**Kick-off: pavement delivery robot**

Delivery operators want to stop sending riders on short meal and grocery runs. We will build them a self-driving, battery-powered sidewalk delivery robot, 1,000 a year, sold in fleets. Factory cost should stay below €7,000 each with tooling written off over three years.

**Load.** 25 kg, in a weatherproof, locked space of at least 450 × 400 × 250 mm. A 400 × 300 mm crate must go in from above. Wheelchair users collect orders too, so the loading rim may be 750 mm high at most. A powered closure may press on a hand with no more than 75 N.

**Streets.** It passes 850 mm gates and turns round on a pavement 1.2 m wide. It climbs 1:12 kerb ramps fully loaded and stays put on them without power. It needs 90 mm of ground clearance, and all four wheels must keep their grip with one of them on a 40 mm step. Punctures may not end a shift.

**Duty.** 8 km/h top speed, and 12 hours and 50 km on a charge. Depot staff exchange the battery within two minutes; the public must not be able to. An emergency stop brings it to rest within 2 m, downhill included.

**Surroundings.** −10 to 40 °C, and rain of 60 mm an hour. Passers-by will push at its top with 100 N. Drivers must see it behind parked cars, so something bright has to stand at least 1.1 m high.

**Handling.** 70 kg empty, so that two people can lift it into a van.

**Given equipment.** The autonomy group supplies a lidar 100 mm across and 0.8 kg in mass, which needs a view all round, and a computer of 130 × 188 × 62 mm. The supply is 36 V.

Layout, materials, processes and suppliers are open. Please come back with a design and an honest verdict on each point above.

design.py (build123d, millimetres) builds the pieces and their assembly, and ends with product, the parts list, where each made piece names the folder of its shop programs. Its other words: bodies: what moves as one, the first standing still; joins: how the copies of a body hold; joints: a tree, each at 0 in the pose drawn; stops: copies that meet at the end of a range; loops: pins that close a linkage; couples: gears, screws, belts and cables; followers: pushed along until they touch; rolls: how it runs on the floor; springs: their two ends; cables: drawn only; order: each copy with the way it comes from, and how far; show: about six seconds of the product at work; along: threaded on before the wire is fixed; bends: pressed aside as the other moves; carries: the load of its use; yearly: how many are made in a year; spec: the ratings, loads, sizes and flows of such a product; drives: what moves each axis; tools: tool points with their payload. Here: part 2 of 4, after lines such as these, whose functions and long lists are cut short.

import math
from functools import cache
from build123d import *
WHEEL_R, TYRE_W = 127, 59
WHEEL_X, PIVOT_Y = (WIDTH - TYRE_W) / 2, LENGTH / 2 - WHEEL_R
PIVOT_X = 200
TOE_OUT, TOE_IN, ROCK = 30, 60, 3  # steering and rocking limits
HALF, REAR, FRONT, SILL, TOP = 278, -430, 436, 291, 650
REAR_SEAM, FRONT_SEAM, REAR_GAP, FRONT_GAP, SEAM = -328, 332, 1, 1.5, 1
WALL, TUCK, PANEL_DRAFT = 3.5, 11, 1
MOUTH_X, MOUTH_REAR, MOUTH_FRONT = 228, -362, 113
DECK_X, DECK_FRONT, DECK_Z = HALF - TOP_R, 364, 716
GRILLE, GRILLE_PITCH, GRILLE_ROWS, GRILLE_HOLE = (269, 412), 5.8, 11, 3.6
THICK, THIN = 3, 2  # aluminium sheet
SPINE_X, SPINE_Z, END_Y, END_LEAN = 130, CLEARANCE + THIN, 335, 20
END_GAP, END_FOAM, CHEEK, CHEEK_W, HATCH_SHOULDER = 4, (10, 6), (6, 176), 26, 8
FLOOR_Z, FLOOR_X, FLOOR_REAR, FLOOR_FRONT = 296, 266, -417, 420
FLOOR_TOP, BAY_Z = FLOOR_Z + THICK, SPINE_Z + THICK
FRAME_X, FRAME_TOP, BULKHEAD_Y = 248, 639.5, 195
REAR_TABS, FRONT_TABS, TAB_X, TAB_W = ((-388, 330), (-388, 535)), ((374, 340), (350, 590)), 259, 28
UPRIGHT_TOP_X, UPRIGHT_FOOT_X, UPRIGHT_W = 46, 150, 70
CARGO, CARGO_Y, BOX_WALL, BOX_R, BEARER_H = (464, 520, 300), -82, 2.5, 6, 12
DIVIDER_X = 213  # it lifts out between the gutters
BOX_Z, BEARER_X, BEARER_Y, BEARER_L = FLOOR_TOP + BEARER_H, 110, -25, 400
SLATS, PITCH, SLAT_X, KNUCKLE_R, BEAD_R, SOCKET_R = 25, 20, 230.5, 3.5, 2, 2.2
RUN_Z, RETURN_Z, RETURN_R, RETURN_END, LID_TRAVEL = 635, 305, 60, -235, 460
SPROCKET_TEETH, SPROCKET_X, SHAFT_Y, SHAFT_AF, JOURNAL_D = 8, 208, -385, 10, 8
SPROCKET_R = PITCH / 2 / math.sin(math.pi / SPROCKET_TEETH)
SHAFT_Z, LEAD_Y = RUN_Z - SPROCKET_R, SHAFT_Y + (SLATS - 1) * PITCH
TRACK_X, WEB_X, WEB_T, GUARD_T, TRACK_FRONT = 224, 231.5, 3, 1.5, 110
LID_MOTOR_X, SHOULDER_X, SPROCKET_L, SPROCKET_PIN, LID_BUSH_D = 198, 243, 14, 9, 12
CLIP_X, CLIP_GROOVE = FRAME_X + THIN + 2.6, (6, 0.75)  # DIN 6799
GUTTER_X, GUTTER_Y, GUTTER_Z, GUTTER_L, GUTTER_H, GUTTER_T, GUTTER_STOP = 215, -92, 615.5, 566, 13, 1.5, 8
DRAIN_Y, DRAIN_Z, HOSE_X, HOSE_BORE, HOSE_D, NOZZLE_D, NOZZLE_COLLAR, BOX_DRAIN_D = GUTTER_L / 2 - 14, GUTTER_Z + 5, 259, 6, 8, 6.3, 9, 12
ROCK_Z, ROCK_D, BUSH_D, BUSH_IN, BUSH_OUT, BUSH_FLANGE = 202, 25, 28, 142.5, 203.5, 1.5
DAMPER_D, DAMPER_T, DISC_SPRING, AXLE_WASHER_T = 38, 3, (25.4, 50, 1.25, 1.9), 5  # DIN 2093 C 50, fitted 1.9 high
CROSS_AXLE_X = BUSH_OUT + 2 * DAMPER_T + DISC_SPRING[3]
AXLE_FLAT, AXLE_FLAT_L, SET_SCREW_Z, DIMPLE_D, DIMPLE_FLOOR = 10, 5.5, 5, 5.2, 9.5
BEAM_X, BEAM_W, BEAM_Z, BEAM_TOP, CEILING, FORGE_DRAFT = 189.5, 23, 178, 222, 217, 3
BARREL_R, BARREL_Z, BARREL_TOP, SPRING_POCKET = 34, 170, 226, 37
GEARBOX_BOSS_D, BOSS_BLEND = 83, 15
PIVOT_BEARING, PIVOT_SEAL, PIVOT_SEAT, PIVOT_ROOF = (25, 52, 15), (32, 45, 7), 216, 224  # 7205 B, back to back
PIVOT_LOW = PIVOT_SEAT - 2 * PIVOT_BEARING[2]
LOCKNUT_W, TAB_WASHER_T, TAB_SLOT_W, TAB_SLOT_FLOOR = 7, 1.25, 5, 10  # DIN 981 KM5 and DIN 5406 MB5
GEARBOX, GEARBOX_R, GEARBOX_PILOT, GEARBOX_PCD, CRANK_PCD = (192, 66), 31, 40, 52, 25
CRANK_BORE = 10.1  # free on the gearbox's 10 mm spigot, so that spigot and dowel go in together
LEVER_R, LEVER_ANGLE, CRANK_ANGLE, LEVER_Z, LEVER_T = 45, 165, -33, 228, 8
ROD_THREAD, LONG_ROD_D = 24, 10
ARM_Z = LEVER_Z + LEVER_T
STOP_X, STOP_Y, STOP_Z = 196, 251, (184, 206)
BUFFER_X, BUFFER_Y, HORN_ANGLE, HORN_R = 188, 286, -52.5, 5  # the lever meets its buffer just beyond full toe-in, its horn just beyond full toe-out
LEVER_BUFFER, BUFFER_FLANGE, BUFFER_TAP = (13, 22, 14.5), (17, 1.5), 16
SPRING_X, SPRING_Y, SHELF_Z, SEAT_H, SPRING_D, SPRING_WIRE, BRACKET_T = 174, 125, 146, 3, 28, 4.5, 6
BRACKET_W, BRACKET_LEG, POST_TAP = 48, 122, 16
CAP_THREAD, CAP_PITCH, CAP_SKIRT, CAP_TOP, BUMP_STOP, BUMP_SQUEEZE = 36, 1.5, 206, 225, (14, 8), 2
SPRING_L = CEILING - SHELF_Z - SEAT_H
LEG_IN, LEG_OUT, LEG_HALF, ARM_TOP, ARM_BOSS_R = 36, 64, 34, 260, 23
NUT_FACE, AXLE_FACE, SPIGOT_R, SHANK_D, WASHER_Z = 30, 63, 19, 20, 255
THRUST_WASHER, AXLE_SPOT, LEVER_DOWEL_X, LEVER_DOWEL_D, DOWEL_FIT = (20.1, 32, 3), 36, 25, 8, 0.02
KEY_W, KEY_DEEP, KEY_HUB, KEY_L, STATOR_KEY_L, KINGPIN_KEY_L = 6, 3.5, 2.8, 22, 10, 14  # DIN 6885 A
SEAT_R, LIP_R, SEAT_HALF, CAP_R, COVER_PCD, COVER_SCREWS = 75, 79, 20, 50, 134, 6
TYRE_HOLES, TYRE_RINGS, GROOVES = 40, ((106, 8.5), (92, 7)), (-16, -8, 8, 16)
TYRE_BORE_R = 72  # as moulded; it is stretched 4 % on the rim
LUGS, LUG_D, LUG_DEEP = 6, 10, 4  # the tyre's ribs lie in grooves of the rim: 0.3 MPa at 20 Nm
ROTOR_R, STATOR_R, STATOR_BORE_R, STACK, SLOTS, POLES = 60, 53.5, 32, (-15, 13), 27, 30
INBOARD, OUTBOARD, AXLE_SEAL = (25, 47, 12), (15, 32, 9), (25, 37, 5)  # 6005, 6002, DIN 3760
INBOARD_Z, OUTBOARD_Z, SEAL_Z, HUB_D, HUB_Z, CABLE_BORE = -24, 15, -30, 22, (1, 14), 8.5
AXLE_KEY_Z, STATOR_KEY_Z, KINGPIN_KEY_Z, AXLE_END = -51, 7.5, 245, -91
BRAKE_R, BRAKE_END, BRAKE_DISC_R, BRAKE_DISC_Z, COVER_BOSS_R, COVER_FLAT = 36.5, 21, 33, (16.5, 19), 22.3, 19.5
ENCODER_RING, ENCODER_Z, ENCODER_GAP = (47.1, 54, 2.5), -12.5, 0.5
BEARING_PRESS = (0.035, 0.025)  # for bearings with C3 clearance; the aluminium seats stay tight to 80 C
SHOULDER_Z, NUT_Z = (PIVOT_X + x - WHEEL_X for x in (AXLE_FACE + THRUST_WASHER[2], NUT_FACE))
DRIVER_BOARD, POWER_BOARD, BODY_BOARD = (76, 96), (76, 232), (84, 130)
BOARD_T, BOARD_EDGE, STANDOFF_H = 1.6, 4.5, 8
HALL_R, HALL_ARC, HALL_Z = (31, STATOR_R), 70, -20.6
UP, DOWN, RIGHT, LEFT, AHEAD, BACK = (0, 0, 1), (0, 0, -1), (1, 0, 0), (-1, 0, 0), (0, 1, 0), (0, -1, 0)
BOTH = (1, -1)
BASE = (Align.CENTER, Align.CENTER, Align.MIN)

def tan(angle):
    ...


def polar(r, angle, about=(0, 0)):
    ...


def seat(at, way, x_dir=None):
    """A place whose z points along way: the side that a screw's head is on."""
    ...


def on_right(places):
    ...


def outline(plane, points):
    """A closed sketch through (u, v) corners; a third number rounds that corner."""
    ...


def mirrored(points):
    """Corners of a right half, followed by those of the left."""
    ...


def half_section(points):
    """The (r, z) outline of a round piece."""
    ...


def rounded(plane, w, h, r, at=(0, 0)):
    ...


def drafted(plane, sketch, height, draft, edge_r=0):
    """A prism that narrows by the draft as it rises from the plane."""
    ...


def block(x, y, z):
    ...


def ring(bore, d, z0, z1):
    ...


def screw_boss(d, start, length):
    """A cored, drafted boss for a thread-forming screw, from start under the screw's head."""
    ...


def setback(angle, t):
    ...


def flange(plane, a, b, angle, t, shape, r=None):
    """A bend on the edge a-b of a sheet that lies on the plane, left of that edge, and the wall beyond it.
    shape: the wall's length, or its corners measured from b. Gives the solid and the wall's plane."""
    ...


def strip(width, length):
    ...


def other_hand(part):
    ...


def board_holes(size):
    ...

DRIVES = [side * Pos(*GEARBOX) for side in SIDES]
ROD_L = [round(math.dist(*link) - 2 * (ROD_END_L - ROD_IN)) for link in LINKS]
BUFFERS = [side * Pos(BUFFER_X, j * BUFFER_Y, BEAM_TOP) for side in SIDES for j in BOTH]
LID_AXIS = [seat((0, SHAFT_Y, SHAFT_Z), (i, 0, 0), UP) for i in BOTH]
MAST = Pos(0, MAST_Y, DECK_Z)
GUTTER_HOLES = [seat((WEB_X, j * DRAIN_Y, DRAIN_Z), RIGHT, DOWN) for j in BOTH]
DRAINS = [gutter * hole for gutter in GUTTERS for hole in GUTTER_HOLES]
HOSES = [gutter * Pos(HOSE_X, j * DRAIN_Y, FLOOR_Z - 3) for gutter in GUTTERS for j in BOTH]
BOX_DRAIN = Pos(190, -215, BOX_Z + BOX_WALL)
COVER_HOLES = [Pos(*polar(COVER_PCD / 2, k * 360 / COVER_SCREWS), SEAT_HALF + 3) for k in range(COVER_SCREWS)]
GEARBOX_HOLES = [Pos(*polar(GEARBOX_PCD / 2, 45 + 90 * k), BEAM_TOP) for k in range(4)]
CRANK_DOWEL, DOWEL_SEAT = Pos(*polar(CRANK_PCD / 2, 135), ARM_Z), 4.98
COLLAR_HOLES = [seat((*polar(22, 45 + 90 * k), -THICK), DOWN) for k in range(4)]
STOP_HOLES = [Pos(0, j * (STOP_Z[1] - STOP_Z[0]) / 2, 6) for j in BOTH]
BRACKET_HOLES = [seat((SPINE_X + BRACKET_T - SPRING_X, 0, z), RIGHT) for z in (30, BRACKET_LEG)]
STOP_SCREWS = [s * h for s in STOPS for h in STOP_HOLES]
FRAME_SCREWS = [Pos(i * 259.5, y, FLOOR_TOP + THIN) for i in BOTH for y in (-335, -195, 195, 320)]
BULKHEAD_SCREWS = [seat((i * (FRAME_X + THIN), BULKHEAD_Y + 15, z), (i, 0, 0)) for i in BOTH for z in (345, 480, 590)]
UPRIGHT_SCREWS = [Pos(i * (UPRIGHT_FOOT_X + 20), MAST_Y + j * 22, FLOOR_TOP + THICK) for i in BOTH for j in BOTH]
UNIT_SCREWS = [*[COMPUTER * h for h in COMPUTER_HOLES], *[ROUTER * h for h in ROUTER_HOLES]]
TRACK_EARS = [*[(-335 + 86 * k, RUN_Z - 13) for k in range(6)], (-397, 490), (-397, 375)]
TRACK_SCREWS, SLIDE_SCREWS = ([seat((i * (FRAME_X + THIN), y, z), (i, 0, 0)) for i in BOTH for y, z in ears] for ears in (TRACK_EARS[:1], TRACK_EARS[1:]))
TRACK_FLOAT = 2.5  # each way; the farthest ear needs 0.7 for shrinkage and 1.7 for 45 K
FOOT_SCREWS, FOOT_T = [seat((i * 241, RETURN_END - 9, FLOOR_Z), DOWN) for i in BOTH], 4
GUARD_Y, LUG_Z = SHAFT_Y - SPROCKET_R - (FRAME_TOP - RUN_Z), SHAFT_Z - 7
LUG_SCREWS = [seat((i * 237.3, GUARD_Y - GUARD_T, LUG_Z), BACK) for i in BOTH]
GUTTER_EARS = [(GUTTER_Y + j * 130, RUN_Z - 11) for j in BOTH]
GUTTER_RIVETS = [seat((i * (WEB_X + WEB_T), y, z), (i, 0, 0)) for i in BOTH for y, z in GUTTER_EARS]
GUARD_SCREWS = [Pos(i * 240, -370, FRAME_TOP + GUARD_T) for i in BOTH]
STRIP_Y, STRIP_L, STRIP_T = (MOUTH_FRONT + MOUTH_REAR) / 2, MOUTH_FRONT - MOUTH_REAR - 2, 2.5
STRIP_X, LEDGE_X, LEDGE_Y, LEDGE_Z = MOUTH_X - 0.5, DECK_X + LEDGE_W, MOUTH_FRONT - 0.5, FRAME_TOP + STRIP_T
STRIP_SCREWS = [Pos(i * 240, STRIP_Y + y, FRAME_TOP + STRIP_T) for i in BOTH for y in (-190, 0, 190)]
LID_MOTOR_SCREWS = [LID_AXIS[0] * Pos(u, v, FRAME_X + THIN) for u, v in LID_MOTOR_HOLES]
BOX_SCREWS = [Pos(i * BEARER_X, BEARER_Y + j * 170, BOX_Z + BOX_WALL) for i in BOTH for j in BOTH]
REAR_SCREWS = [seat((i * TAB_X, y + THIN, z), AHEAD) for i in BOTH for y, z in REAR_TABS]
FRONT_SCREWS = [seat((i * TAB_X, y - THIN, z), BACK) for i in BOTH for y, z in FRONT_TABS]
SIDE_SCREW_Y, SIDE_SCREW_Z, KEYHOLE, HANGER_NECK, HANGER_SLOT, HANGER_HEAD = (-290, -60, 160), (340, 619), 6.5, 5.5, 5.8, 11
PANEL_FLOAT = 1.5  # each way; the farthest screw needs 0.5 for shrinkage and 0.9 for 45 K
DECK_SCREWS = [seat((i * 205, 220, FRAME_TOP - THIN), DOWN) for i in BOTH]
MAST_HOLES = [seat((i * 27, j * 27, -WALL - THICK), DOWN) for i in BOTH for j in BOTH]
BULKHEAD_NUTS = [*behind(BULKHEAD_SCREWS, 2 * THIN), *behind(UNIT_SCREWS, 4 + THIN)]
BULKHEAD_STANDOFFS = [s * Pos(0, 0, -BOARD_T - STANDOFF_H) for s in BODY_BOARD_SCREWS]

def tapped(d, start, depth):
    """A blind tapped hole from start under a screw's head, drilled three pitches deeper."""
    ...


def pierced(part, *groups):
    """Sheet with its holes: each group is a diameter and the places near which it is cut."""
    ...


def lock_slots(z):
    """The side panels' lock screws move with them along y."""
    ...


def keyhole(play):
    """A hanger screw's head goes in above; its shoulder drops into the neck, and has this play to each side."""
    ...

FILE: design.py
@cache
def make_right_frame():
    """The middle keyholes locate the side panel, and the screw by the sprocket locates the track; the other holes are slots that point there."""
    base = Plane.YZ.offset(FRAME_X)
    low, high, half = FLOOR_TOP + 2 * THIN, FRAME_TOP - 2 * THIN, TAB_W / 2
    front = [((y - 2 * THIN, z - half), (y - 2 * THIN, z + half)) for y, z in FRONT_TABS]
    rear = [((y + 2 * THIN, z + half), (y + 2 * THIN, z - half)) for y, z in reversed(REAR_TABS)]
    foot, head = ((-350, low), (335, low)), ((TRACK_FRONT, high), (-378, high))
    (notch_y, notch_top), (_, notch_low) = rear[0]
    corners = [*foot, (335, low + 4), (front[0][0][0], low + 10), *front[0], (front[0][0][0], 370), (front[1][0][0], 560), *front[1], (front[1][0][0], 612),
               (315, high), (TRACK_FRONT + 4, high), (TRACK_FRONT + 4, high - 4), (TRACK_FRONT, high - 4), *head, (-378, high - 4), (-403, 618, 6), (-403, notch_top + 3), (notch_y, notch_top + 3), *rear[0],
               (notch_y, notch_low - 3), (-403, notch_low - 3), (-403, 360, 6), (notch_y, 350), *rear[1], (notch_y, low + 6), (-350, low + 4)]
    with BuildPart() as p:
        extrude(outline(base, corners), THIN)
        for a, b in (foot, *front, *rear):
            add(flange(base, a, b, 90, THIN, FLOOR_X - FRAME_X - 2 * THIN)[0])
        add(flange(base, *head, -90, THIN, 10)[0])
        for w, h, at in ((220, 220, (-215, 480)), (220, 220, (45, 480)), (98, 112, GRILLE), (70, 90, (270, 560))):
            extrude(rounded(base, w, h, 14, at), THIN, mode=Mode.SUBTRACT)
        with BuildSketch(base):
            for y, play in zip(SIDE_SCREW_Y, (PANEL_FLOAT, 0, PANEL_FLOAT)):
                with Locations(*[(y, z) for z in SIDE_SCREW_Z]):
                    add(keyhole(play))
            for y, z in TRACK_EARS[1:]:
                with Locations((y, z)):
                    SlotCenterToCenter(2 * TRACK_FLOAT, HANGER_SLOT, rotation=90 * (z < SHAFT_Z))
        extrude(amount=THIN, mode=Mode.SUBTRACT)
        extrude(lock_slots(FLOOR_TOP), THIN, mode=Mode.SUBTRACT)
    return pierced(p.part, (4.5, on_right(FRAME_SCREWS + BULKHEAD_SCREWS + REAR_SCREWS + FRONT_SCREWS + LID_MOTOR_SCREWS + TRACK_SCREWS)), (2.3, on_right(STRIP_SCREWS + GUARD_SCREWS)),
                   (NOZZLE_COLLAR + 2, [drain * Pos(0, 0, FRAME_X - WEB_X) for drain in on_right(DRAINS)]), (HOSE_D + 1, HOSES[:1]), (LID_BUSH_D, [LID_AXIS[0] * Pos(0, 0, FRAME_X)]))


@cache
def make_left_frame():
    return other_hand(make_right_frame())


@cache
def make_bulkhead():
    base = Plane((0, BULKHEAD_Y, 0), x_dir=LEFT, z_dir=AHEAD)
    x, low, high = FRAME_X - 2 * THIN, FLOOR_TOP + 24, FRAME_TOP - 2 * THIN
    with BuildPart() as p:
        extrude(outline(base, mirrored([(x - 24, FLOOR_TOP), (x - 24, low - 8), (x, low - 4), (x, low), (x, high - 20), (x, high - 16), (x - 16, high), (x - 20, high)])), THIN)
        add(flange(base, (x, low), (x, high - 20), 90, THIN, 20)[0])
        add(flange(base, (-x, high - 20), (-x, low), 90, THIN, 20)[0])
        add(flange(base, (x - 20, high), (20 - x, high), 90, THIN, 40)[0])
    return pierced(p.part, (5.4, BULKHEAD_NUTS), (4.2, BULKHEAD_STANDOFFS), (4.5, UNIT_SCREWS + DECK_SCREWS))


@cache
def make_mast_upright():
    top = DECK_Z - WALL
    base = Plane((0, 0, -WALL), x_dir=RIGHT, z_dir=DOWN)
    out, down = UPRIGHT_FOOT_X - UPRIGHT_TOP_X, top - FLOOR_TOP - THICK
    angle = math.degrees(math.atan2(down, out))
    x, y, leg = UPRIGHT_TOP_X - setback(angle, THICK), UPRIGHT_W / 2, math.hypot(out, down) - 1.5 * setback(angle, THICK)
    with BuildPart() as p:
        extrude(outline(base, [(15, -y, 3), (x, -y), (x, y), (15, y, 3)]), THICK)
        wall, plane = flange(base, (x, -y), (x, y), angle, THICK, strip(UPRIGHT_W, leg))
        add(wall)
        add(flange(plane, (UPRIGHT_W, leg), (0, leg), -angle, THICK, 28)[0])
    return pierced(p.part, (4.5, [MAST.inverse() * s for s in on_right(UPRIGHT_SCREWS)]), (4.5, on_right(MAST_HOLES)))


@cache
def make_battery_rail():
    with BuildPart() as p:
        extrude(outline(Plane.XZ, [(-10, 0), (12, 0), (12, 13), (-1.5, 13), (-1.5, 8.6), (2.7, 8.6), (2.7, 4), (-10, 4)]), 130, both=True)
        with GridLocations(0, 200, 1, 2), Locations((7, 0, 0)):
            Hole(1.65)
    return p.part


# ---------------------------------------------------------------- cargo box
def box_form(grow, height):
    """The cargo space, widening upward, grown by a wall."""
    with BuildPart() as p:
        flare = 2 * (BOX_R + grow + height * tan(PANEL_DRAFT))
        mouth = Plane((0, CARGO_Y, BOX_Z + BOX_WALL + height), x_dir=RIGHT, z_dir=DOWN)
        add(drafted(mouth, outline(Plane.XY, mirrored([((CARGO[0] + flare) / 2, j * (CARGO[1] + flare) / 2) for j in (-1, 1)])), height + grow, PANEL_DRAFT))
        fillet([e for e in p.edges() if e.center().Z < BOX_Z + height - 1], BOX_R + grow)
    return p.part


@cache
def make_cargo_box():
    # Larger than the lid's opening, it is rinsed in place through its drain, and detached with the body
    with BuildPart() as p:
        add(box_form(BOX_WALL, CARGO[2]))
        add(box_form(0, CARGO[2] + 5), mode=Mode.SUBTRACT)
    return pierced(p.part, (4.5, BOX_SCREWS), (BOX_DRAIN_D + 0.2, [BOX_DRAIN]))


@cache
def make_bearer():
    with BuildPart() as p:
        Box(40, BEARER_L, BEARER_H, align=BASE)
        with Locations(*[(0, s.position.Y - BEARER_Y, 0) for s in on_right(BOX_SCREWS)]):
            Hole(2.25)
    return p.part


@cache
def make_divider():  # stands loose in the box
    with BuildPart() as p:
        extrude(outline(Plane.XY, mirrored([(DIVIDER_X, -150, 12), (DIVIDER_X, 0)])), 3)
        wall, plane = flange(Plane.XY, (DIVIDER_X, 0), (-DIVIDER_X, 0), 90, 3, [(0, 0), (2 * DIVIDER_X, 0), (2 * DIVIDER_X, 255, 12), (0, 255, 12)], 10)
        add(wall)
        extrude(rounded(plane, 100, 28, 13, (DIVIDER_X, 220)), 3, mode=Mode.SUBTRACT)
    return p.part


# ---------------------------------------------------------------- roller shutter
def shutter_section(face, bead):
    """A knuckle whose open socket takes the next slat's bead, and the face that runs forward from it."""
    with BuildSketch(Plane.YZ) as s:
        Circle(KNUCKLE_R)
        add(outline(Plane.XY, face))
        if bead:
            with Locations((PITCH, 0)):
                Circle(BEAD_R)
        Circle(SOCKET_R, mode=Mode.SUBTRACT)
        Polygon((0, 0), polar(6, 112), polar(6, 165), polar(6, 215), align=None, mode=Mode.SUBTRACT)
    return s.sketch


@cache
def make_slat():
    with BuildPart() as p:
        extrude(shutter_section([(0, KNUCKLE_R), (0, 2.3), (14.8, 2.3), (19.7, -0.5), (20.3, 0.5), (15.1, KNUCKLE_R)], True), SLAT_X, both=True)
    return p.part


@cache
def make_slat_seal():
    """Bonded on a slat's neck. The next knuckle's lip squeezes it 0.4 while the shutter lies flat, and leaves it in the bends."""
    with BuildPart() as p:
        extrude(outline(Plane.YZ, [(PITCH + y, z) for y, z in ((-4.1, 3.05), (-1.5, 1.55), (-0.5, 2.2), (-0.8, 3.2))]), SLAT_X, both=True)
    return p.part


@cache
def make_lead_bar():
    with BuildPart() as p:
        extrude(shutter_section([(0, KNUCKLE_R), (0, 1.5), (11, 1.5, 0.5), (11, -KNUCKLE_R, 0.5), (13, -KNUCKLE_R, 0.5), (13, KNUCKLE_R, 1)], False), SLAT_X, both=True)
    return p.part


def shutter_path(front):
    """The line of the knuckles: along the top, round the sprockets, down the rear wall and under the box."""
    y = SHAFT_Y - SPROCKET_R
    with BuildLine(Plane.YZ) as path:
        Line((front, RUN_Z), (SHAFT_Y, RUN_Z))
        CenterArc((SHAFT_Y, SHAFT_Z), SPROCKET_R, 90, 90)
        Line((y, SHAFT_Z), (y, RETURN_Z + RETURN_R))
        CenterArc((y + RETURN_R, RETURN_Z + RETURN_R), RETURN_R, 180, 90)
        Line((y + RETURN_R, RETURN_Z), (RETURN_END, RETURN_Z))
    return Wire(path.line.edges())


@cache
def track_moulding():
    back, rail = WEB_X + WEB_T, RUN_Z - KNUCKLE_R - 0.03
    section = [(TRACK_X, rail - 2.3), (back, rail - 2.47), (back, FRAME_TOP), (WEB_X, FRAME_TOP - 0.05), (WEB_X, rail), (TRACK_X, rail - 0.1)]
    sole = FLOOR_TOP + GUARD_T
    with BuildPart() as p:
        sweep(outline(Plane.XZ.offset(-TRACK_FRONT), section), shutter_path(TRACK_FRONT))
        with BuildSketch(Plane.YZ.offset(WEB_X)):
            for y, z in TRACK_EARS + GUTTER_EARS:
                on_top = z > SHAFT_Z
                with Locations((y, z + 4) if on_top else (y - 4, z)):
                    SlotCenterToCenter(8, 12, rotation=90 * on_top)
            with Locations(*GUTTER_EARS):
                Circle(2, mode=Mode.SUBTRACT)
        extrude(amount=WEB_T)
        add(drafted(Plane.YZ.offset(back), rounded(Plane.XY, FOOT_T, 9, 0.8, (GUARD_Y + FOOT_T / 2 + 0.02, LUG_Z)), 7, 0.6))
        with Locations(*on_right(TRACK_SCREWS + SLIDE_SCREWS)):
            add(screw_boss(4.2, THIN, FRAME_X - back))
        add(drafted(Plane.YZ.offset(back), rounded(Plane.XY, 12, FOOT_T, 0.8, (FOOT_SCREWS[0].position.Y, sole + FOOT_T / 2)), 11, 0.6))
    return p.part


@cache
def make_right_track():
    with BuildPart() as p:
        add(track_moulding())
        with Locations(FOOT_SCREWS[0], LUG_SCREWS[0]):
            Hole(2, 10)
    return p.part


@cache
def make_left_track():
    return other_hand(make_right_track())


@cache
def make_right_guard():  # keeps the slats on the track behind and under the box
    front, back = MOUTH_REAR - 1, WEB_X + WEB_T + 0.5
    with BuildPart() as p:
        sweep(outline(Plane.XZ.offset(-front), [(TRACK_X, FRAME_TOP), (back, FRAME_TOP), (back, FRAME_TOP + GUARD_T), (TRACK_X, FRAME_TOP + GUARD_T)]), shutter_path(front))
        for y, z, x, long in ((front, FRAME_TOP, 245, 14), (RETURN_END, FLOOR_TOP, 247, 18)):
            extrude(outline(Plane.XY.offset(z), [(back, y), (back, y - long), (x, y - long, 2), (x, y, 2)]), GUARD_T)
        extrude(outline(Plane.XZ.offset(-GUARD_Y), [(back, LUG_Z - 6), (241.5, LUG_Z - 6, 2), (241.5, LUG_Z + 6, 2), (back, LUG_Z + 6)]), GUARD_T)
    return pierced(p.part, (3.6, on_right(GUARD_SCREWS + FOOT_SCREWS + LUG_SCREWS)))


@cache
def make_left_guard():
    return other_hand(make_right_guard())


@cache
def make_edge_strip():
    section = [(TRACK_X, FRAME_TOP), (LEDGE_X, FRAME_TOP), (LEDGE_X, LEDGE_Z), (STRIP_X, LEDGE_Z, 1), (STRIP_X, TOP), (TRACK_X, TOP, 1)]
    with BuildPart() as p:
        extrude(outline(Plane.XZ, section), STRIP_L / 2, both=True)
    return pierced(p.part, (3.6, [Pos(0, -STRIP_Y) * s for s in on_right(STRIP_SCREWS)]))


@cache
def make_gutter():
    """Takes the rain from the slats' ends. Each end drains over the cargo box's rim, 0.26 l a minute: on any slope one outlet clears 70 mm/h from the whole lid."""
    front, back, bed, top = GUTTER_X + GUTTER_T, WEB_X - GUTTER_T, GUTTER_Z + GUTTER_T, GUTTER_Z + GUTTER_H
    section = [(GUTTER_X, GUTTER_Z), (WEB_X, GUTTER_Z), (WEB_X, top), (back, top), (back, bed), (front, bed), (front, top), (GUTTER_X, top)]
    with BuildPart() as p:
        extrude(outline(Plane.XZ, section), GUTTER_L / 2, both=True)
    return pierced(p.part, (3.3, [Pos(0, -GUTTER_Y) * s for s in on_right(GUTTER_RIVETS)]), (NOZZLE_D + 0.1, GUTTER_HOLES))


@cache
def make_gutter_stop():  # closes the gutter's ends
    with BuildPart() as p:
        Box(WEB_X - GUTTER_X - 2 * GUTTER_T, GUTTER_STOP, GUTTER_H - GUTTER_T, align=BASE)
    return p.part


@cache
def make_lid_seal():
    """The lead bar runs in under its lip and lifts it 0.8; its arm is bonded under the deck's edge."""
    y, low, bar = MOUTH_FRONT, RUN_Z - 6, RUN_Z + KNUCKLE_R
    lip = [(y - 4, bar + 3.7), (y - 8.5, bar + 1), (y - 12, bar + 3), (y - 12.5, bar + 2), (y - 8.5, bar - 0.8), (y - 4, bar + 2)]
    with BuildPart() as p:
        extrude(outline(Plane.YZ, [(y - 4, low, 1), (y, low), (y, TOP - 6), (y + 4, TOP - 6), (y + 4, TOP - 3), (y, TOP - 3), (y, TOP), (y - 4, TOP, 1), *lip]), TRACK_X - 0.5, both=True)
    return p.part


@cache
def make_lid_wiper():  # bonded under the rear panel's edge; the slats lift its lip 0.5
    y, bar = MOUTH_REAR, RUN_Z + KNUCKLE_R
    edge, heel = (TOP - WALL - (REAR_SEAM - v) * tan(PANEL_DRAFT) for v in (y, y - 10))
    with BuildPart() as p:
        extrude(outline(Plane.YZ, [(y, edge), (y - 10, heel), (y - 10, heel - 1.5), (y - 4, heel - 1.5), (y - 1.3, bar - 0.5), (y, bar), (y - 2.4, heel - 1.5), (y, heel - 1.5)]), TRACK_X - 0.5, both=True)
    return p.part


@cache
def sprocket_moulding():
    with BuildPart() as p:
        with BuildSketch():
            Circle(SPROCKET_R - 1)
            with PolarLocations(SPROCKET_R, SPROCKET_TEETH):
                add(outline(Plane.XY, [(-8.5, 0, KNUCKLE_R + 0.1), (3, -5.4), (3, 5.4)]), mode=Mode.SUBTRACT)
        extrude(amount=4)
        Cone(8.2, 7.9, SPROCKET_L, align=BASE)
        with BuildSketch():
            RegularPolygon((SHAFT_AF + 0.15) / 2, 6, major_radius=False)
        extrude(amount=SPROCKET_L, taper=-0.6, mode=Mode.SUBTRACT)
    return p.part


def cross_hole(z):
    return seat((0, 8, z), AHEAD)


SHAFT_HOLES = [cross_hole(i * (SPROCKET_X + SPROCKET_PIN)) for i in BOTH]


@cache
def make_sprocket():
    with BuildPart() as p:
        add(sprocket_moulding())
        with Locations(cross_hole(SPROCKET_PIN)):
            Hole(1.55)
    return p.part


@cache
def make_lid_shaft():
    r, end = JOURNAL_D / 2 - 0.03, FRAME_X + 9
    with BuildPart() as p:
        with BuildSketch():
            RegularPolygon(SHAFT_AF / 2, 6, major_radius=False)
        extrude(amount=SHOULDER_X, both=True)
        revolve(half_section([(0, -end), (r - 0.6, -end), (r, 0.6 - end), (r, end - 0.6), (r - 0.6, end), (0, end)]), Axis.Z)
        with Locations(seat((0, 0, CLIP_X), UP), seat((0, 0, -CLIP_X), DOWN)):
            add(ring(CLIP_GROOVE[0], SHAFT_AF, 0, CLIP_GROOVE[1]), mode=Mode.SUBTRACT)
        with Locations(*SHAFT_HOLES):
            Hole(1.5)
    return p.part


@cache
def make_motor_spacer():
    return ring(5, 8, 0, FRAME_X - LID_MOTOR_X)


# ---------------------------------------------------------------- rocker and steering
# The forgings are quenched from the die, and aged to T6 before they are machined
@cache
def carrier_forging():  # a beam with bosses for the pivots, springs, gearbox and cross axle
    barrels, pockets = [(PIVOT_X, j * PIVOT_Y) for j in BOTH], [(SPRING_X, j * SPRING_Y) for j in BOTH]
    with BuildSketch() as plan:
        with Locations((BEAM_X, 0)):
            Rectangle(BEAM_W, 2 * PIVOT_Y)
        for places, r in ((barrels, BARREL_R - 1), (pockets, SPRING_POCKET / 2 + 8), ([(BEAM_X, GEARBOX[1])], GEARBOX_BOSS_D / 2)):
            with Locations(*places):
                Circle(r)
        fillet(corners_of(plan.sketch_local), BOSS_BLEND)
    with BuildPart() as p:
        parting = Plane.XY.offset(ROCK_Z)
        mirror(drafted(parting, plan.sketch, ROCK_Z - BEAM_Z, FORGE_DRAFT, 2.5), parting)
        add(drafted(parting, plan.sketch, BEAM_TOP - ROCK_Z, FORGE_DRAFT, 2.5))
        with Locations(*barrels):
            add(round_solid([(BARREL_R - 1.8, BARREL_Z, 2.5), (BARREL_R, ROCK_Z), (BARREL_R - 1.4, BARREL_TOP, 5)]))
        with Locations(seat((0, 0, ROCK_Z), RIGHT)):
            add(rocker_boss())
        with Locations(*barrels):
            add(round_solid([(24, BARREL_Z), (21, ROCK_Z, 5)]), mode=Mode.SUBTRACT)
        for places, r in ((pockets, SPRING_POCKET / 2 - 1.5), ([GEARBOX], GEARBOX_R - 0.5)):
            with Locations(*places):
                add(round_solid([(r, BEAM_Z), (r - 2.2, ROCK_Z, 5)]), mode=Mode.SUBTRACT)
    return p.part


def corners_of(sketch):
    """Where the outline of a sketch has a kink."""
    edges = sketch.face().outer_wire().order_edges()
    kinks = [b @ 0 for a, b in zip(edges, [*edges[1:], edges[0]]) if (a % 1).dot(b % 0) < 0.999]
    return [sketch.vertices().sort_by_distance(kink)[0] for kink in kinks]


def rocker_boss():
    """Its ends fall away from the parting, which holds its x."""
    with BuildPart() as p:
        add(round_solid([(19, BUSH_IN - 3), (19, BUSH_OUT + 3)]))
        extrude(outline(Plane.YZ, [(0, BUSH_IN - 2.4), (20, BUSH_IN - 1.2), (20, BUSH_OUT + 1.2), (0, BUSH_OUT + 2.4), (-20, BUSH_OUT + 1.2), (-20, BUSH_IN - 1.2)]), 20, both=True, mode=Mode.INTERSECT)
    return p.part


def round_solid(profile):
    """A solid of revolution inside the (r, z) profile."""
    with BuildPart() as p:
        revolve(half_section([(0, profile[0][1]), *profile, (0, profile[-1][1])]), Axis.Z)
    return p.part


CIRCLIP_GROOVE = (55, 2.15)  # DIN 472, bore 52
PIVOT_BORE = [(26.6, BARREL_Z), (26, BARREL_Z + 0.6), (26, PIVOT_SEAT), (PIVOT_SEAL[1] / 2 + 0.7, PIVOT_SEAT), (PIVOT_SEAL[1] / 2, PIVOT_SEAT + 0.7), (PIVOT_SEAL[1] / 2, PIVOT_ROOF),
              (17, PIVOT_ROOF), (17, BARREL_TOP)]
STOP_PAD, SPOT_FACE, BARREL_FLAT = (232, 288), 42, 31.5


@cache
def make_carrier():
    with BuildPart() as p:
        add(carrier_forging())
        with Locations(*[(PIVOT_X, j * PIVOT_Y) for j in BOTH]):
            add(round_solid(PIVOT_BORE), mode=Mode.SUBTRACT)
            add(ring(40, CIRCLIP_GROOVE[0], PIVOT_LOW - CIRCLIP_GROOVE[1], PIVOT_LOW), mode=Mode.SUBTRACT)
        with Locations(*[(SPRING_X, j * SPRING_Y) for j in BOTH]):
            add(round_solid([(SPRING_POCKET / 2, BEAM_Z), (SPRING_POCKET / 2, CAP_SKIRT), (CAP_THREAD / 2, CAP_SKIRT), (CAP_THREAD / 2, BEAM_TOP)]), mode=Mode.SUBTRACT)
        with Locations(DRIVES[0]):
            add(round_solid([(GEARBOX_R + 1, BEAM_Z), (GEARBOX_R + 1, CEILING), (GEARBOX_PILOT / 2, CEILING), (GEARBOX_PILOT / 2, BEAM_TOP)]), mode=Mode.SUBTRACT)
        with Locations(*[DRIVES[0] * h for h in GEARBOX_HOLES]):
            Hole(2.75, 6)
        for j in BOTH:
            add(block((STOP_X, STOP_X + 20), sorted(j * y for y in STOP_PAD), (BARREL_Z, BARREL_TOP)), mode=Mode.SUBTRACT)
        with Locations((PIVOT_X, 0, ROCK_Z)), GridLocations(2 * BARREL_FLAT + 4, 2 * PIVOT_Y, 2, 2):  # flats for the vises
            Box(4, 30, 80, mode=Mode.SUBTRACT)
        with Locations(seat((0, 0, ROCK_Z), RIGHT)):
            r, face = BUSH_D / 2, SPOT_FACE / 2
            add(round_solid([(face, BUSH_IN - 5), (face, BUSH_IN), (r + 0.6, BUSH_IN), (r, BUSH_IN + 0.6), (r, BUSH_OUT - 0.6), (r + 0.6, BUSH_OUT), (face, BUSH_OUT), (face, BUSH_OUT + 5)]), mode=Mode.SUBTRACT)
        with Locations(*on_right(STOP_SCREWS)):
            add(tapped(4, 6, 12), mode=Mode.SUBTRACT)
        with Locations(*on_right(BUFFERS)):
            add(tapped(8, 0, BUFFER_TAP), mode=Mode.SUBTRACT)
    return p.part

@cache
def make_steering_stop():  # the arm meets it 2 degrees beyond full toe-out
    with BuildPart() as p:
        extrude(rounded(Plane.XY, 38, 36, 5, (10, 0)), 6)
        add(drafted(Plane.XY.offset(6), rounded(Plane.XY, 16, 28, 4, (20, 0)), 20, 3))
        with Locations(*STOP_HOLES):
            Hole(3)
    return p.part


@cache
def make_cross_axle():
    r = ROCK_D / 2 - 0.02
    with BuildPart() as p:
        Cylinder(r, 2 * CROSS_AXLE_X)
        chamfer(p.edges().filter_by(GeomType.CIRCLE), 1)
        with Locations(seat((0, 0, CROSS_AXLE_X), UP), seat((0, 0, -CROSS_AXLE_X), DOWN)):
            add(tapped(8, 0, 20), mode=Mode.SUBTRACT)
        for i in BOTH:  # flats for the damper plates
            add(block((-r, r), (AXLE_FLAT, ROCK_D), sorted((i * (CROSS_AXLE_X - AXLE_FLAT_L), i * CROSS_AXLE_X))), mode=Mode.SUBTRACT)
        with Locations(*[seat((0, DIMPLE_FLOOR, i * (SPINE_X + SET_SCREW_Z)), AHEAD) for i in BOTH]):  # the set screws stand in these
            Cylinder(DIMPLE_D / 2, ROCK_D, align=BASE, mode=Mode.SUBTRACT)
    return p.part


COLLAR = [(30, 0), (30, 10), (18, 10), (18, BUSH_IN - BUSH_FLANGE - SPINE_X)]


@cache
def make_axle_collar():
    r, top = ROCK_D / 2, COLLAR[-1][1]
    with BuildPart() as p:
        revolve(half_section([(r, 0), *COLLAR, (r + 0.5, top), (r, top - 0.5)]), Axis.Z)
        with Locations(*COLLAR_HOLES):
            Hole(3)
        with Locations(seat((30, 0, SET_SCREW_Z), RIGHT)):
            Hole(2.5, 20)
    return p.part


@cache
def make_axle_washer():  # presses the disc spring
    with BuildPart() as p:
        Cylinder(DISC_SPRING[1] / 2 + 1, AXLE_WASHER_T, align=BASE)
        Hole(4.25)
    return p.part


@cache
def make_damper_plate():  # 1500 N on the carrier's lining give 12 Nm a side, which takes 2.3 degrees from each swing
    with BuildSketch() as bore:
        Circle(ROCK_D / 2 + 0.1)
        with Locations((0, AXLE_FLAT + 0.1)):
            Rectangle(ROCK_D, ROCK_D, align=(Align.CENTER, Align.MIN), mode=Mode.SUBTRACT)
    with BuildPart() as p:
        Cylinder(DAMPER_D / 2, DAMPER_T, align=BASE)
        extrude(bore.sketch, DAMPER_T, mode=Mode.SUBTRACT)
    return p.part


@cache
def make_spring_bracket():  # 205 MPa with the laden robot on two wheels; its leg reaches the spine's top flange
    r, half = 2 * BRACKET_T, BRACKET_W / 2
    x, base = SPINE_X + BRACKET_T + r - SPRING_X, Plane.XY.offset(-BRACKET_T)
    with BuildPart() as p:
        extrude(outline(base, [(x, -half), (17, -17, 12), (17, 17, 12), (x, half)]), BRACKET_T)
        leg = [(0, 0), (BRACKET_W, 0), (half + 11, BRACKET_LEG, 6), (half - 11, BRACKET_LEG, 6)]
        add(flange(base, (x, half), (x, -half), 90, BRACKET_T, leg, r)[0])
    return pierced(p.part, (6.6, [Location(), *BRACKET_HOLES]))


POST_TIP_R = 6
POST_H = round(SEAT_H + SPRING_L - BUMP_STOP[1] + BUMP_SQUEEZE - (SPRING_Y + POST_TIP_R) * tan(ROCK), 1)
POST = [(15, 0), (15, SEAT_H), (9.2, SEAT_H), (9.2, 10), (7.5, 14), (7.2, POST_H - 3), (POST_TIP_R, POST_H)]
SPRING_CAP = [(CAP_THREAD / 2 - 1, CAP_SKIRT), (CAP_THREAD / 2, CAP_SKIRT + 1), (CAP_THREAD / 2, BEAM_TOP - 3), (16.9, BEAM_TOP - 3), (16.9, BEAM_TOP), (21, BEAM_TOP), (21, CAP_TOP)]
CAP_BORE = [(15.4, CAP_SKIRT), (SPRING_D / 2 + 0.7, CEILING)]
CAP_HOLES = [Pos(i * 12, 0, CAP_TOP) for i in BOTH]  # for a pin spanner


@cache
def make_spring_cap():  # its thread draws the spring down to its preload
    with BuildPart() as p:
        add(round_solid(SPRING_CAP))
        add(round_solid(CAP_BORE), mode=Mode.SUBTRACT)
        with Locations(*CAP_HOLES):
            Hole(2, 4)
    return p.part


@cache
def make_spring_post():  # seats the spring and meets the bump stop at 2 degrees
    with BuildPart() as p:
        add(round_solid(POST))
        with Locations(seat((0, 0, 0), DOWN)):
            add(tapped(6, 0, POST_TAP), mode=Mode.SUBTRACT)
    return p.part


@cache
def make_spring():
    return ring(SPRING_D - 2 * SPRING_WIRE, SPRING_D, 0, SPRING_L)


def keyway(d, z0, z1):
    """DIN 6885 keyway in a hub, toward +x."""
    return block((0, d / 2 + KEY_HUB), (-KEY_W / 2, KEY_W / 2), (z0, z1))


def key_place(d, z):
    return seat((d / 2 - KEY_DEEP, 0, z), RIGHT, UP)


@cache
def make_key(length):
    with BuildPart() as p:
        with BuildSketch():
            SlotOverall(length, KEY_W)
        extrude(amount=KEY_W)
    return p.part


KINGPIN = [(11.3, 175), (12.5, 176.2), (12.5, 185), (11.3, 185), (11.3, 188), (12.5, 188), (12.5, PIVOT_SEAT), (14.7, PIVOT_SEAT), (16, PIVOT_SEAT + 2), (16, LEVER_Z - 1), (15.5, LEVER_Z),
           (SHANK_D / 2 - 0.01, LEVER_Z), (SHANK_D / 2 - 0.01, WASHER_Z - 1.3), (SHANK_D / 2 - 0.8, WASHER_Z - 0.5)]


@cache
def make_kingpin():  # M25 x 1.5 below, slotted for the tab washer
    with BuildPart() as p:
        add(round_solid(KINGPIN))
        with Locations((0, 0, KINGPIN[-1][1])):
            add(tapped(8, 0, 16), mode=Mode.SUBTRACT)
        with Locations(key_place(SHANK_D, KINGPIN_KEY_Z)):
            add(make_key(KINGPIN_KEY_L), mode=Mode.SUBTRACT)
        with BuildSketch(Plane((TAB_SLOT_FLOOR, 0, KINGPIN[0][1]), x_dir=UP, z_dir=RIGHT)):
            SlotCenterToCenter(2 * (PIVOT_LOW - KINGPIN[0][1]), TAB_SLOT_W)
        extrude(amount=TAB_SLOT_W, mode=Mode.SUBTRACT)
    return p.part


def lever_arm(hub_r, angle, reach=LEVER_R, eye_r=10):
    """A hub and an eye, joined by their tangents."""
    eye, spread = polar(reach, angle), math.degrees(math.acos((hub_r - eye_r) / reach))
    with BuildSketch() as s:
        Circle(hub_r)
        with Locations(eye):
            Circle(eye_r)
        Polygon(polar(hub_r, angle - spread), polar(eye_r, angle - spread, eye), polar(eye_r, angle + spread, eye), polar(hub_r, angle + spread), align=None)
    return s.sketch


@cache
def lever_blank():
    with BuildPart() as p:
        extrude(lever_arm(18, LEVER_ANGLE), LEVER_T)
        extrude(lever_arm(18, 0, LEVER_DOWEL_X, 8.5), LEVER_T)
        extrude(lever_arm(18, HORN_ANGLE, LEVER_R, HORN_R), LEVER_T)
        fillet(p.edges().filter_by(Axis.Z).sort_by_distance((*polar(LEVER_DOWEL_X, HORN_ANGLE / 2), 0))[0], 3)
        Hole(SHANK_D / 2 - 1)
    return p.part


@cache
def make_steering_lever():  # turned over for the other end of the carrier
    """It drives the arm by a dowel: 70 Nm are 2.8 kN there, 50 MPa on the hole."""
    with BuildPart() as p:
        add(lever_blank())
        Hole(SHANK_D / 2)
        with Locations((LEVER_DOWEL_X, 0)):
            Hole((LEVER_DOWEL_D + DOWEL_FIT) / 2)
        with Locations(polar(LEVER_R, LEVER_ANGLE)):
            Hole(4)
    return p.part


@cache
def make_crank():
    with BuildPart() as p:
        for angle in (LEVER_ANGLE, CRANK_ANGLE):
            extrude(lever_arm(20, angle), LEVER_T)
        Hole(CRANK_BORE / 2)
        with PolarLocations(CRANK_PCD / 2, 4):
            Hole(2.65)
        with Locations(Pos(0, 0, -LEVER_Z) * CRANK_DOWEL):
            Hole(DOWEL_SEAT / 2)
        with Locations(polar(LEVER_R, LEVER_ANGLE), polar(LEVER_R, CRANK_ANGLE)):
            Hole(4)
    return p.part


@cache
def make_short_tie_rod():  # M8 at both ends
    with BuildPart() as p:
        Cylinder(4, ROD_L[0], align=BASE)
        chamfer(p.edges().filter_by(GeomType.CIRCLE), 0.8)
    return p.part


ROD_TIP = [(3.2, 0), (4, 0.8), (4, ROD_THREAD + 3), (LONG_ROD_D / 2, ROD_THREAD + 6)]


@cache
def make_long_tie_rod():  # M8 at both ends; it takes 2.8 kN at peak torque and buckles at 6 kN
    return round_solid([*ROD_TIP, *[(r, ROD_L[1] - z) for r, z in reversed(ROD_TIP)]])


@cache
def arm_forging():
    """A leg beside the wheel that rounds over into a beam above the pivot."""
    def leg(angle):
        bulge = 1 - math.cos(math.radians(angle))
        out = (LEG_OUT - LEG_IN) * math.sin(math.radians(angle)) / math.sin(math.radians(80))
        inset = out * tan(FORGE_DRAFT) + 9 * bulge ** 3
        top = ARM_TOP - out * tan(FORGE_DRAFT) - 28 * bulge
        corners = [(ARM_BOSS_R - 2 - inset, WHEEL_R - ARM_BOSS_R + inset * 0.5, ARM_BOSS_R - 1 - inset * 1.1), (LEG_HALF - inset, 205, 80), (LEG_HALF - inset, top, 9)]
        return outline(Plane.YZ.offset(LEG_IN + out), mirrored(corners))

    def beam(x, half):
        fall = (LEG_IN - x) * tan(FORGE_DRAFT)
        return outline(Plane.YZ.offset(x), mirrored([(half, ARM_Z - 4 + fall), (half, ARM_TOP - fall, min(9, half * 0.3))]))

    with BuildPart() as p:
        loft([leg(angle) for angle in range(0, 81, 16)])
        loft([beam(x, half) for x, half in ((LEG_IN, LEG_HALF), (26, 31), (16, 25.5), (6, 20.5), (-4, 17.5), (-12, 13.5), (-18, 6))])
        with Locations(seat((0, 0, WHEEL_R), RIGHT)):
            add(round_solid([(SPIGOT_R - 0.4, NUT_FACE - 1), (SPIGOT_R, LEG_IN), (15.7, LEG_IN), (14, LEG_IN + 10)]))
        for i in BOTH:  # hollow either side of a rib
            pocket = outline(Plane.XY, [(i * 2.5, 150, 6), (i * 20, 150, 6), (i * 27, 205, 20), (i * 27, 226, 6), (i * 2.5, 226, 6)])
            add(drafted(Plane.YZ.offset(LEG_IN), pocket, 18, 5, 3), mode=Mode.SUBTRACT)
    return p.part


LEVER_SEAT_X, WASHER_D = 34, 24


@cache
def make_arm():
    r = SHANK_D / 2
    with BuildPart() as p:
        add(arm_forging())
        add(block((-25, LEVER_SEAT_X), (-40, 40), (ARM_Z - 10, ARM_Z)), mode=Mode.SUBTRACT)
        add(round_solid([(r, ARM_Z - 1), (r, WASHER_Z), (WASHER_D / 2 + 0.5, WASHER_Z), (WASHER_D / 2 + 0.5, ARM_TOP + 1)]), mode=Mode.SUBTRACT)
        add(keyway(SHANK_D, ARM_Z - 1, ARM_TOP + 1), mode=Mode.SUBTRACT)
        with Locations((LEVER_DOWEL_X, 0, ARM_TOP)):
            Hole((LEVER_DOWEL_D - DOWEL_FIT) / 2, ARM_TOP - ARM_Z + 1)
        with Locations(seat((0, 0, WHEEL_R), RIGHT, UP)):
            add(round_solid([(21, NUT_FACE - 2), (21, NUT_FACE), (r, NUT_FACE), (r, AXLE_FACE - 0.5), (r + 0.5, AXLE_FACE), (AXLE_SPOT / 2, AXLE_FACE), (AXLE_SPOT / 2, AXLE_FACE + 2)]), mode=Mode.SUBTRACT)
            add(keyway(SHANK_D, NUT_FACE - 1, AXLE_FACE + 1), mode=Mode.SUBTRACT)
    return p.part


@cache
def make_axle_boot():
    """Covers the axle nut, stretched 6 % on the arm's spigot; its mouth stretches over the motor's plug."""
    with BuildPart() as p:
        revolve(half_section([(SPIGOT_R - 1.1, 0), (22, 0), (21, 32, 9), (5, 32), (5, 29), (SPIGOT_R - 2.3, 29, 5)]), Axis.Z)
    return p.part


# ---------------------------------------------------------------- hub motor wheel
FLANK_R, TREAD_R, TREAD_HALF = 87.5, 111, TYRE_W / 2 - 1


def lug_places(seat_r):
    return [polar(seat_r - LUG_DEEP + LUG_D / 2, (k + 0.5) * 360 / LUGS) for k in range(LUGS)]


@cache
def tyre_carcass():
    with BuildPart() as p:
        with BuildSketch(Plane.XZ):
            with BuildLine():
                bead = [(LIP_R + 0.3, 23.5), (LIP_R + 0.3, SEAT_HALF), (TYRE_BORE_R, SEAT_HALF)]
                Polyline(*bead, *[(r, -z) for r, z in reversed(bead)])
                for i in BOTH:
                    RadiusArc((LIP_R + 0.3, i * 23.5), (FLANK_R, i * TREAD_HALF), i * 12)
                    Line((FLANK_R, i * TREAD_HALF), (TREAD_R, i * TREAD_HALF))
                ThreePointArc((TREAD_R, TREAD_HALF), (WHEEL_R, 0), (TREAD_R, -TREAD_HALF))
            make_face()
            with Locations(*[(WHEEL_R - z * z / 64, z) for z in GROOVES]):
                Polygon((-2.5, -0.5), (2.5, -2.3), (2.5, 2.3), (-2.5, 0.5), align=None, mode=Mode.SUBTRACT)
        revolve(axis=Axis.Z)
        with PolarLocations(WHEEL_R, 60, 3):  # slanting sipes in the middle rib
            Box(3.6, 2.2, 17, rotation=(25, 0, 0), mode=Mode.SUBTRACT)
    return p.part


@cache
def make_tyre():
    with BuildPart() as p:
        add(tyre_carcass())
        with Locations(*lug_places(TYRE_BORE_R)):
            Cylinder(LUG_D / 2, 2 * SEAT_HALF)
        with BuildSketch(Plane.XY.offset(-TYRE_W)):
            for k, (r, d) in enumerate(TYRE_RINGS):
                with PolarLocations(r, TYRE_HOLES, k * 180 / TYRE_HOLES):
                    Circle(d / 2)
        extrude(amount=2 * TYRE_W, mode=Mode.SUBTRACT)
    return p.part


RIM_SEATS = [(ROTOR_R + 0.6, SEAT_HALF), (ROTOR_R, SEAT_HALF - 1.2), (ROTOR_R, STACK[0]), (55, STACK[0])]
TYRE_SEAT = [(SEAT_R - 1, SEAT_HALF), (SEAT_R, SEAT_HALF - 2), (SEAT_R, -SEAT_HALF), (LIP_R + 1, -SEAT_HALF)]
INBOARD_R, OUTBOARD_R = ((size[1] - press) / 2 for size, press in zip((INBOARD, OUTBOARD), BEARING_PRESS))
RIM_BORE = [(29, ENCODER_Z + 1.5), (29, ENCODER_Z), (INBOARD_R + 0.5, ENCODER_Z), (INBOARD_R, ENCODER_Z - 0.5), (INBOARD_R, INBOARD_Z),
            (AXLE_SEAL[1] / 2 + 0.4, INBOARD_Z), (AXLE_SEAL[1] / 2, INBOARD_Z - 0.8), (AXLE_SEAL[1] / 2, SEAL_Z), (14, SEAL_Z), (14, -33)]


@cache
def rim_forging():
    with BuildPart() as p:
        revolve(half_section([(0, -32.5), (23, -32.5, 2), (27, -27.5, 3), (52, -27.5, 2), (54, -29, 1.5), (59, -29, 1.5), (61, -27.5, 2),
                              (LIP_R - 0.4, -27.5, 2), (LIP_R, -SEAT_HALF - 1), (SEAT_R + 1.5, SEAT_HALF + 1.2, 2),
                              (ROTOR_R - 1, SEAT_HALF + 1.2, 2), (56, -22, 3), (28.6, -22, 2), (27.7, ENCODER_Z + 1.2, 1.5), (22, ENCODER_Z + 1.2, 1.5), (21, INBOARD_Z + 1.2, 3), (0, INBOARD_Z + 1.2)]), Axis.Z)
    return p.part


@cache
def make_rim():
    with BuildPart() as p:
        add(rim_forging())
        revolve(half_section([(55, SEAT_HALF + 2), (LIP_R + 1, SEAT_HALF + 2), *TYRE_SEAT[::-1], *RIM_SEATS]), Axis.Z, mode=Mode.SUBTRACT)
        add(round_solid(RIM_BORE), mode=Mode.SUBTRACT)
        with Locations(*lug_places(SEAT_R)):
            Cylinder(LUG_D / 2, 2 * SEAT_HALF, mode=Mode.SUBTRACT)
        with Locations(*COVER_HOLES):
            add(tapped(4, 3, 11), mode=Mode.SUBTRACT)
    return p.part


COVER_SPIGOT = [(ROTOR_R - 0.7, 14), (ROTOR_R - 0.05, 14.8), (ROTOR_R - 0.05, SEAT_HALF), (LIP_R + 1, SEAT_HALF)]
COVER_BORE = [(OUTBOARD_R + 0.5, OUTBOARD_Z), (OUTBOARD_R, OUTBOARD_Z + 0.5), (OUTBOARD_R, 24), (12.5, 24), (12.5, 25)]
O_RING, O_RING_Z, O_GROOVE = (117, 1.5), 17, (58.8, 2)  # bore and cord; groove radius and width


@cache
def cover_forging():
    with BuildPart() as p:
        revolve(half_section([(0, 22), (14.1, 22, 2), (14.7, OUTBOARD_Z, 1.5), (COVER_BOSS_R, OUTBOARD_Z, 1.5), (COVER_BOSS_R + 0.6, 22, 1.5), (42, 22, 3), (46, 18.5, 3), (55, 18.5, 1.5),
                              (55.4, 14, 1.5), (ROTOR_R + 1.2, 14, 1.5), (ROTOR_R + 1.5, 18, 1.5), (LIP_R, 18), (LIP_R - 0.5, 26.5, 1.5), (SEAT_R, 26.5, 1.5), (SEAT_R - 1.5, 23, 2),
                              (48, 23, 1), (47.7, 27.5, 1.5), (0, 27.5)]), Axis.Z)
    return p.part


@cache
def make_motor_cover():
    with BuildPart() as p:
        add(cover_forging())
        revolve(half_section([*COVER_SPIGOT, (LIP_R + 1, 14)]), Axis.Z, mode=Mode.SUBTRACT)
        add(ring(2 * O_GROOVE[0], 2 * SEAT_R, O_RING_Z - O_GROOVE[1] / 2, O_RING_Z + O_GROOVE[1] / 2), mode=Mode.SUBTRACT)
        add(round_solid(COVER_BORE), mode=Mode.SUBTRACT)
        with PolarLocations(0, 2):  # two flats turn the brake's disc
            add(block((COVER_FLAT, BRAKE_DISC_R), (-COVER_BOSS_R, COVER_BOSS_R), (OUTBOARD_Z, BRAKE_END)), mode=Mode.SUBTRACT)
        with Locations(*COVER_HOLES):
            Hole(2.25)
    return p.part


@cache
def make_hub_cap():
    top = TYRE_W / 2
    with BuildPart() as p:
        revolve(half_section([(0, 27.5), (48.2, 27.5), (48.4, 23.6), (CAP_R + 0.2, 23.6), (CAP_R, top, 1.5), (12.5, top), (11.5, top - 0.8), (0, top - 0.8)]), Axis.Z)
    return p.part


END_FLOAT = 0.2  # the bearings' inner rings slide on the axle, so closing the cover can't preload them
WHEEL_AXLE = [(6.9, AXLE_END), (8, AXLE_END + 1.1), (8, -71), (6.9, -71), (6.9, -68), (9.3, -68), (SHANK_D / 2 - 0.01, -67.3), (SHANK_D / 2 - 0.01, SHOULDER_Z), (12.1, SHOULDER_Z),
              (12.5, SHOULDER_Z + 1), (12.5, -12), (15.5, -12), (15.5, HUB_Z[0]), (HUB_D / 2 + 0.015, HUB_Z[0]), (HUB_D / 2 + 0.015, HUB_Z[1] - 0.8), (10.6, HUB_Z[1]),
              (9.5, HUB_Z[1]), (9.5, OUTBOARD_Z - END_FLOAT), (7.5, OUTBOARD_Z - END_FLOAT), (7.5, 23.3), (7, 23.8)]
CABLE_SLOT = (-11, 0, 8)  # from, to, width


@cache
def make_wheel_axle():  # M16 x 1.5 inboard, hollow for the cable
    start, end, width = CABLE_SLOT
    with BuildPart() as p:
        revolve(half_section([(0, end + CABLE_BORE / 2 * tan(20)), (CABLE_BORE / 2, end), (CABLE_BORE / 2, WHEEL_AXLE[0][1]), *WHEEL_AXLE, (0, WHEEL_AXLE[-1][1])]), Axis.Z)
        with BuildSketch(Plane((0, 0, (start + end) / 2), x_dir=UP, z_dir=RIGHT)):
            SlotOverall(end - start, width)
        extrude(amount=20, mode=Mode.SUBTRACT)
        with Locations(key_place(SHANK_D, AXLE_KEY_Z)):
            add(make_key(KEY_L), mode=Mode.SUBTRACT)
        with Locations(key_place(HUB_D, STATOR_KEY_Z)):
            add(make_key(STATOR_KEY_L), mode=Mode.SUBTRACT)
    return p.part


# ---------------------------------------------------------------- circuit boards
def bare_board(size):
    with BuildPart() as p:
        extrude(rounded(Plane.XY, *size, 2), BOARD_T)
        with Locations(*board_holes(size)):
            Hole(1.6)
    return p.part


@cache
def make_driver_board():
    return bare_board(DRIVER_BOARD)


@cache
def make_power_board():
    return bare_board(POWER_BOARD)


@cache
def make_body_board():
    return bare_board(BODY_BOARD)


@cache
def make_hall_board():
    with BuildPart() as p:
        with BuildSketch():
            Circle(HALL_R[1])
            Circle(HALL_R[0], mode=Mode.SUBTRACT)
            Polygon((0, 0), polar(100, -HALL_ARC / 2), polar(100, HALL_ARC / 2), align=None, mode=Mode.INTERSECT)
        extrude(amount=BOARD_T)
    return p.part


# ---------------------------------------------------------------- standard parts
def hexagon(across, z0, z1):
    with BuildPart() as p:
        with BuildSketch(Plane.XY.offset(z0)):
            RegularPolygon(across / 2, 6, major_radius=False)
        extrude(amount=z1 - z0)
    return p.part


def shank(d, length):
    tip = min(0.12 * d, 0.6)
    return [(d / 2 - tip, -length), (d / 2, tip - length), (d / 2, 0)]


@cache
def make_button_screw(d, length):  # ISO 7380
    head, key = {3: (5.7, 2), 4: (7.6, 2.5), 5: (9.5, 3), 6: (10.5, 4), 8: (14, 5)}[d]
    high = 0.55 * d
    with BuildPart() as p:
        add(round_solid([*shank(d, length), (head / 2, 0), (head / 2, 0.15 * high), (0.45 * head, 0.4 * high), (0.35 * head, 0.75 * high), (0.22 * head, high)]))
        add(hexagon(key, 0.4 * high, high), mode=Mode.SUBTRACT)
    return p.part


@cache
def make_cap_screw(d, length):  # ISO 4762
    head, key = {4: (7, 3), 5: (8.5, 4), 6: (10, 5)}[d]
    with BuildPart() as p:
        add(round_solid([*shank(d, length), (head / 2, 0), (head / 2, 0.9 * d), (0.45 * head, d)]))
        add(hexagon(key, 0.45 * d, d), mode=Mode.SUBTRACT)
    return p.part


@cache
def make_tapping_screw(d, length):
    with BuildPart() as p:
        add(round_solid([(0.1 * d, -length), (d / 2, 0.8 * d - length), (d / 2, 0), (0.95 * d, 0), (0.95 * d, 0.48 * d), (0.62 * d, 0.83 * d)]))
        add(hexagon(0.65 * d, 0.38 * d, d), mode=Mode.SUBTRACT)
    return p.part


@cache
def make_set_screw(d, length):  # ISO 4026
    with BuildPart() as p:
        add(round_solid(shank(d, length)))
        add(hexagon(d / 2, -d / 2, 0), mode=Mode.SUBTRACT)
    return p.part


@cache
def make_hanger_screw(length):
    """Its shoulder seats on the boss, so it slides in the frame's slot; the cone under its head leads a keyhole in."""
    neck, head = HANGER_NECK / 2, HANGER_HEAD / 2
    with BuildPart() as p:
        add(round_solid([(0.4, -length), (2.1, 3.4 - length), (2.1, -THIN), (neck, -THIN), (neck, 0.1), (head - 1, 0.1), (head, 0.7), (head, 1.8), (neck, 3.5)]))
        add(hexagon(3, 1.5, 3.5), mode=Mode.SUBTRACT)
    return p.part


@cache
def make_hatch_screw():
    """Its shoulder passes through cheek and wall, and seats on the clinch nut."""
    r, shoulder = HATCH_SHOULDER / 2, THIN + 1 + THICK - 0.9
    with BuildPart() as p:
        add(round_solid([*[(u, z - shoulder) for u, z in shank(6, 8)], (r - 0.4, -shoulder), (r, 0.4 - shoulder), (r, 0), (7, 0), (7, 0.6), (4, 3.5)]))
        add(hexagon(4, 1, 3.5), mode=Mode.SUBTRACT)
        Cylinder(0.8, 3.2, align=BASE)
    return p.part


@cache
def make_blind_rivet(grip):  # ISO 15975, 3.2 mm, as set
    return round_solid([(1.6, -grip - 3), (2.4, -grip - 1.5), (2.4, -grip), (1.6, -grip), (1.6, 0), (3.2, 0), (1.6, 1.1)])


@cache
def make_disc_spring():
    bore, d, thick, high = DISC_SPRING
    with BuildPart() as p:
        revolve(half_section([(bore / 2, -0.03), (d / 2, high - thick + 0.03), (d / 2, high + 0.03), (bore / 2, thick - 0.03)]), Axis.Z)
    return p.part


@cache
def make_nut(d, high):  # ISO 4035, DIN 980
    across = {8: 13, 16: 24}[d]
    with BuildPart() as p:
        add(hexagon(across, 0, high))
        add(round_solid([(across / 2 - 0.01, 0), (0.58 * across, 0.062 * across), (0.58 * across, high - 0.062 * across), (across / 2 - 0.01, high)]), mode=Mode.INTERSECT)
        Hole(d / 2)
    return p.part


@cache
def make_clinch_nut(d):
    neck, across, high = {4: (5.4, 7.9, 2), 5: (6.4, 8.7, 2), 6: (8.7, 11, 4)}[d]
    with BuildPart() as p:
        add(round_solid([(neck / 2, -0.9), (neck / 2, 0), (across / 2, 0), (across / 2, high)]))
        Hole(d / 2)
    return p.part


@cache
def make_ring(bore, d, width):
    """Washers, standoffs, gaskets and other plain rings."""
    return ring(bore, d, 0, width)


def race(size):
    return size[0] + 0.32 * (size[1] - size[0])


@cache
def make_inner_ring(size):
    return ring(size[0], race(size), 0, size[2])


@cache
def make_outer_ring(size):
    with BuildPart() as p:
        add(ring(race(size) + 0.1, size[1], 0, size[2]))
        chamfer(p.edges().filter_by(GeomType.CIRCLE).group_by(SortBy.RADIUS)[-1], 0.3)
    return p.part


@cache
def make_flanged_bush(bore, d, length, flange_d, flange_t):
    with BuildPart() as p:
        revolve(half_section([(bore / 2, -length), (d / 2 - 0.3, -length), (d / 2, 0.6 - length), (d / 2, 0), (flange_d / 2, 0), (flange_d / 2, flange_t), (bore / 2, flange_t)]), Axis.Z)
    return p.part


@cache
def make_clip_bush():
    r, seat_r = JOURNAL_D / 2, LID_BUSH_D / 2 + 0.04
    with BuildPart() as p:
        revolve(half_section([(r, -6), (seat_r - 0.6, -6), (seat_r + 0.4, -THIN - 0.5), (seat_r + 0.4, -THIN), (seat_r, -THIN), (seat_r, 0), (8, 0), (8, 2), (r, 2)]), Axis.Z)
        add(block((0, 8), (-1.4, 1.4), (-6, 2)), mode=Mode.SUBTRACT)
    return p.part
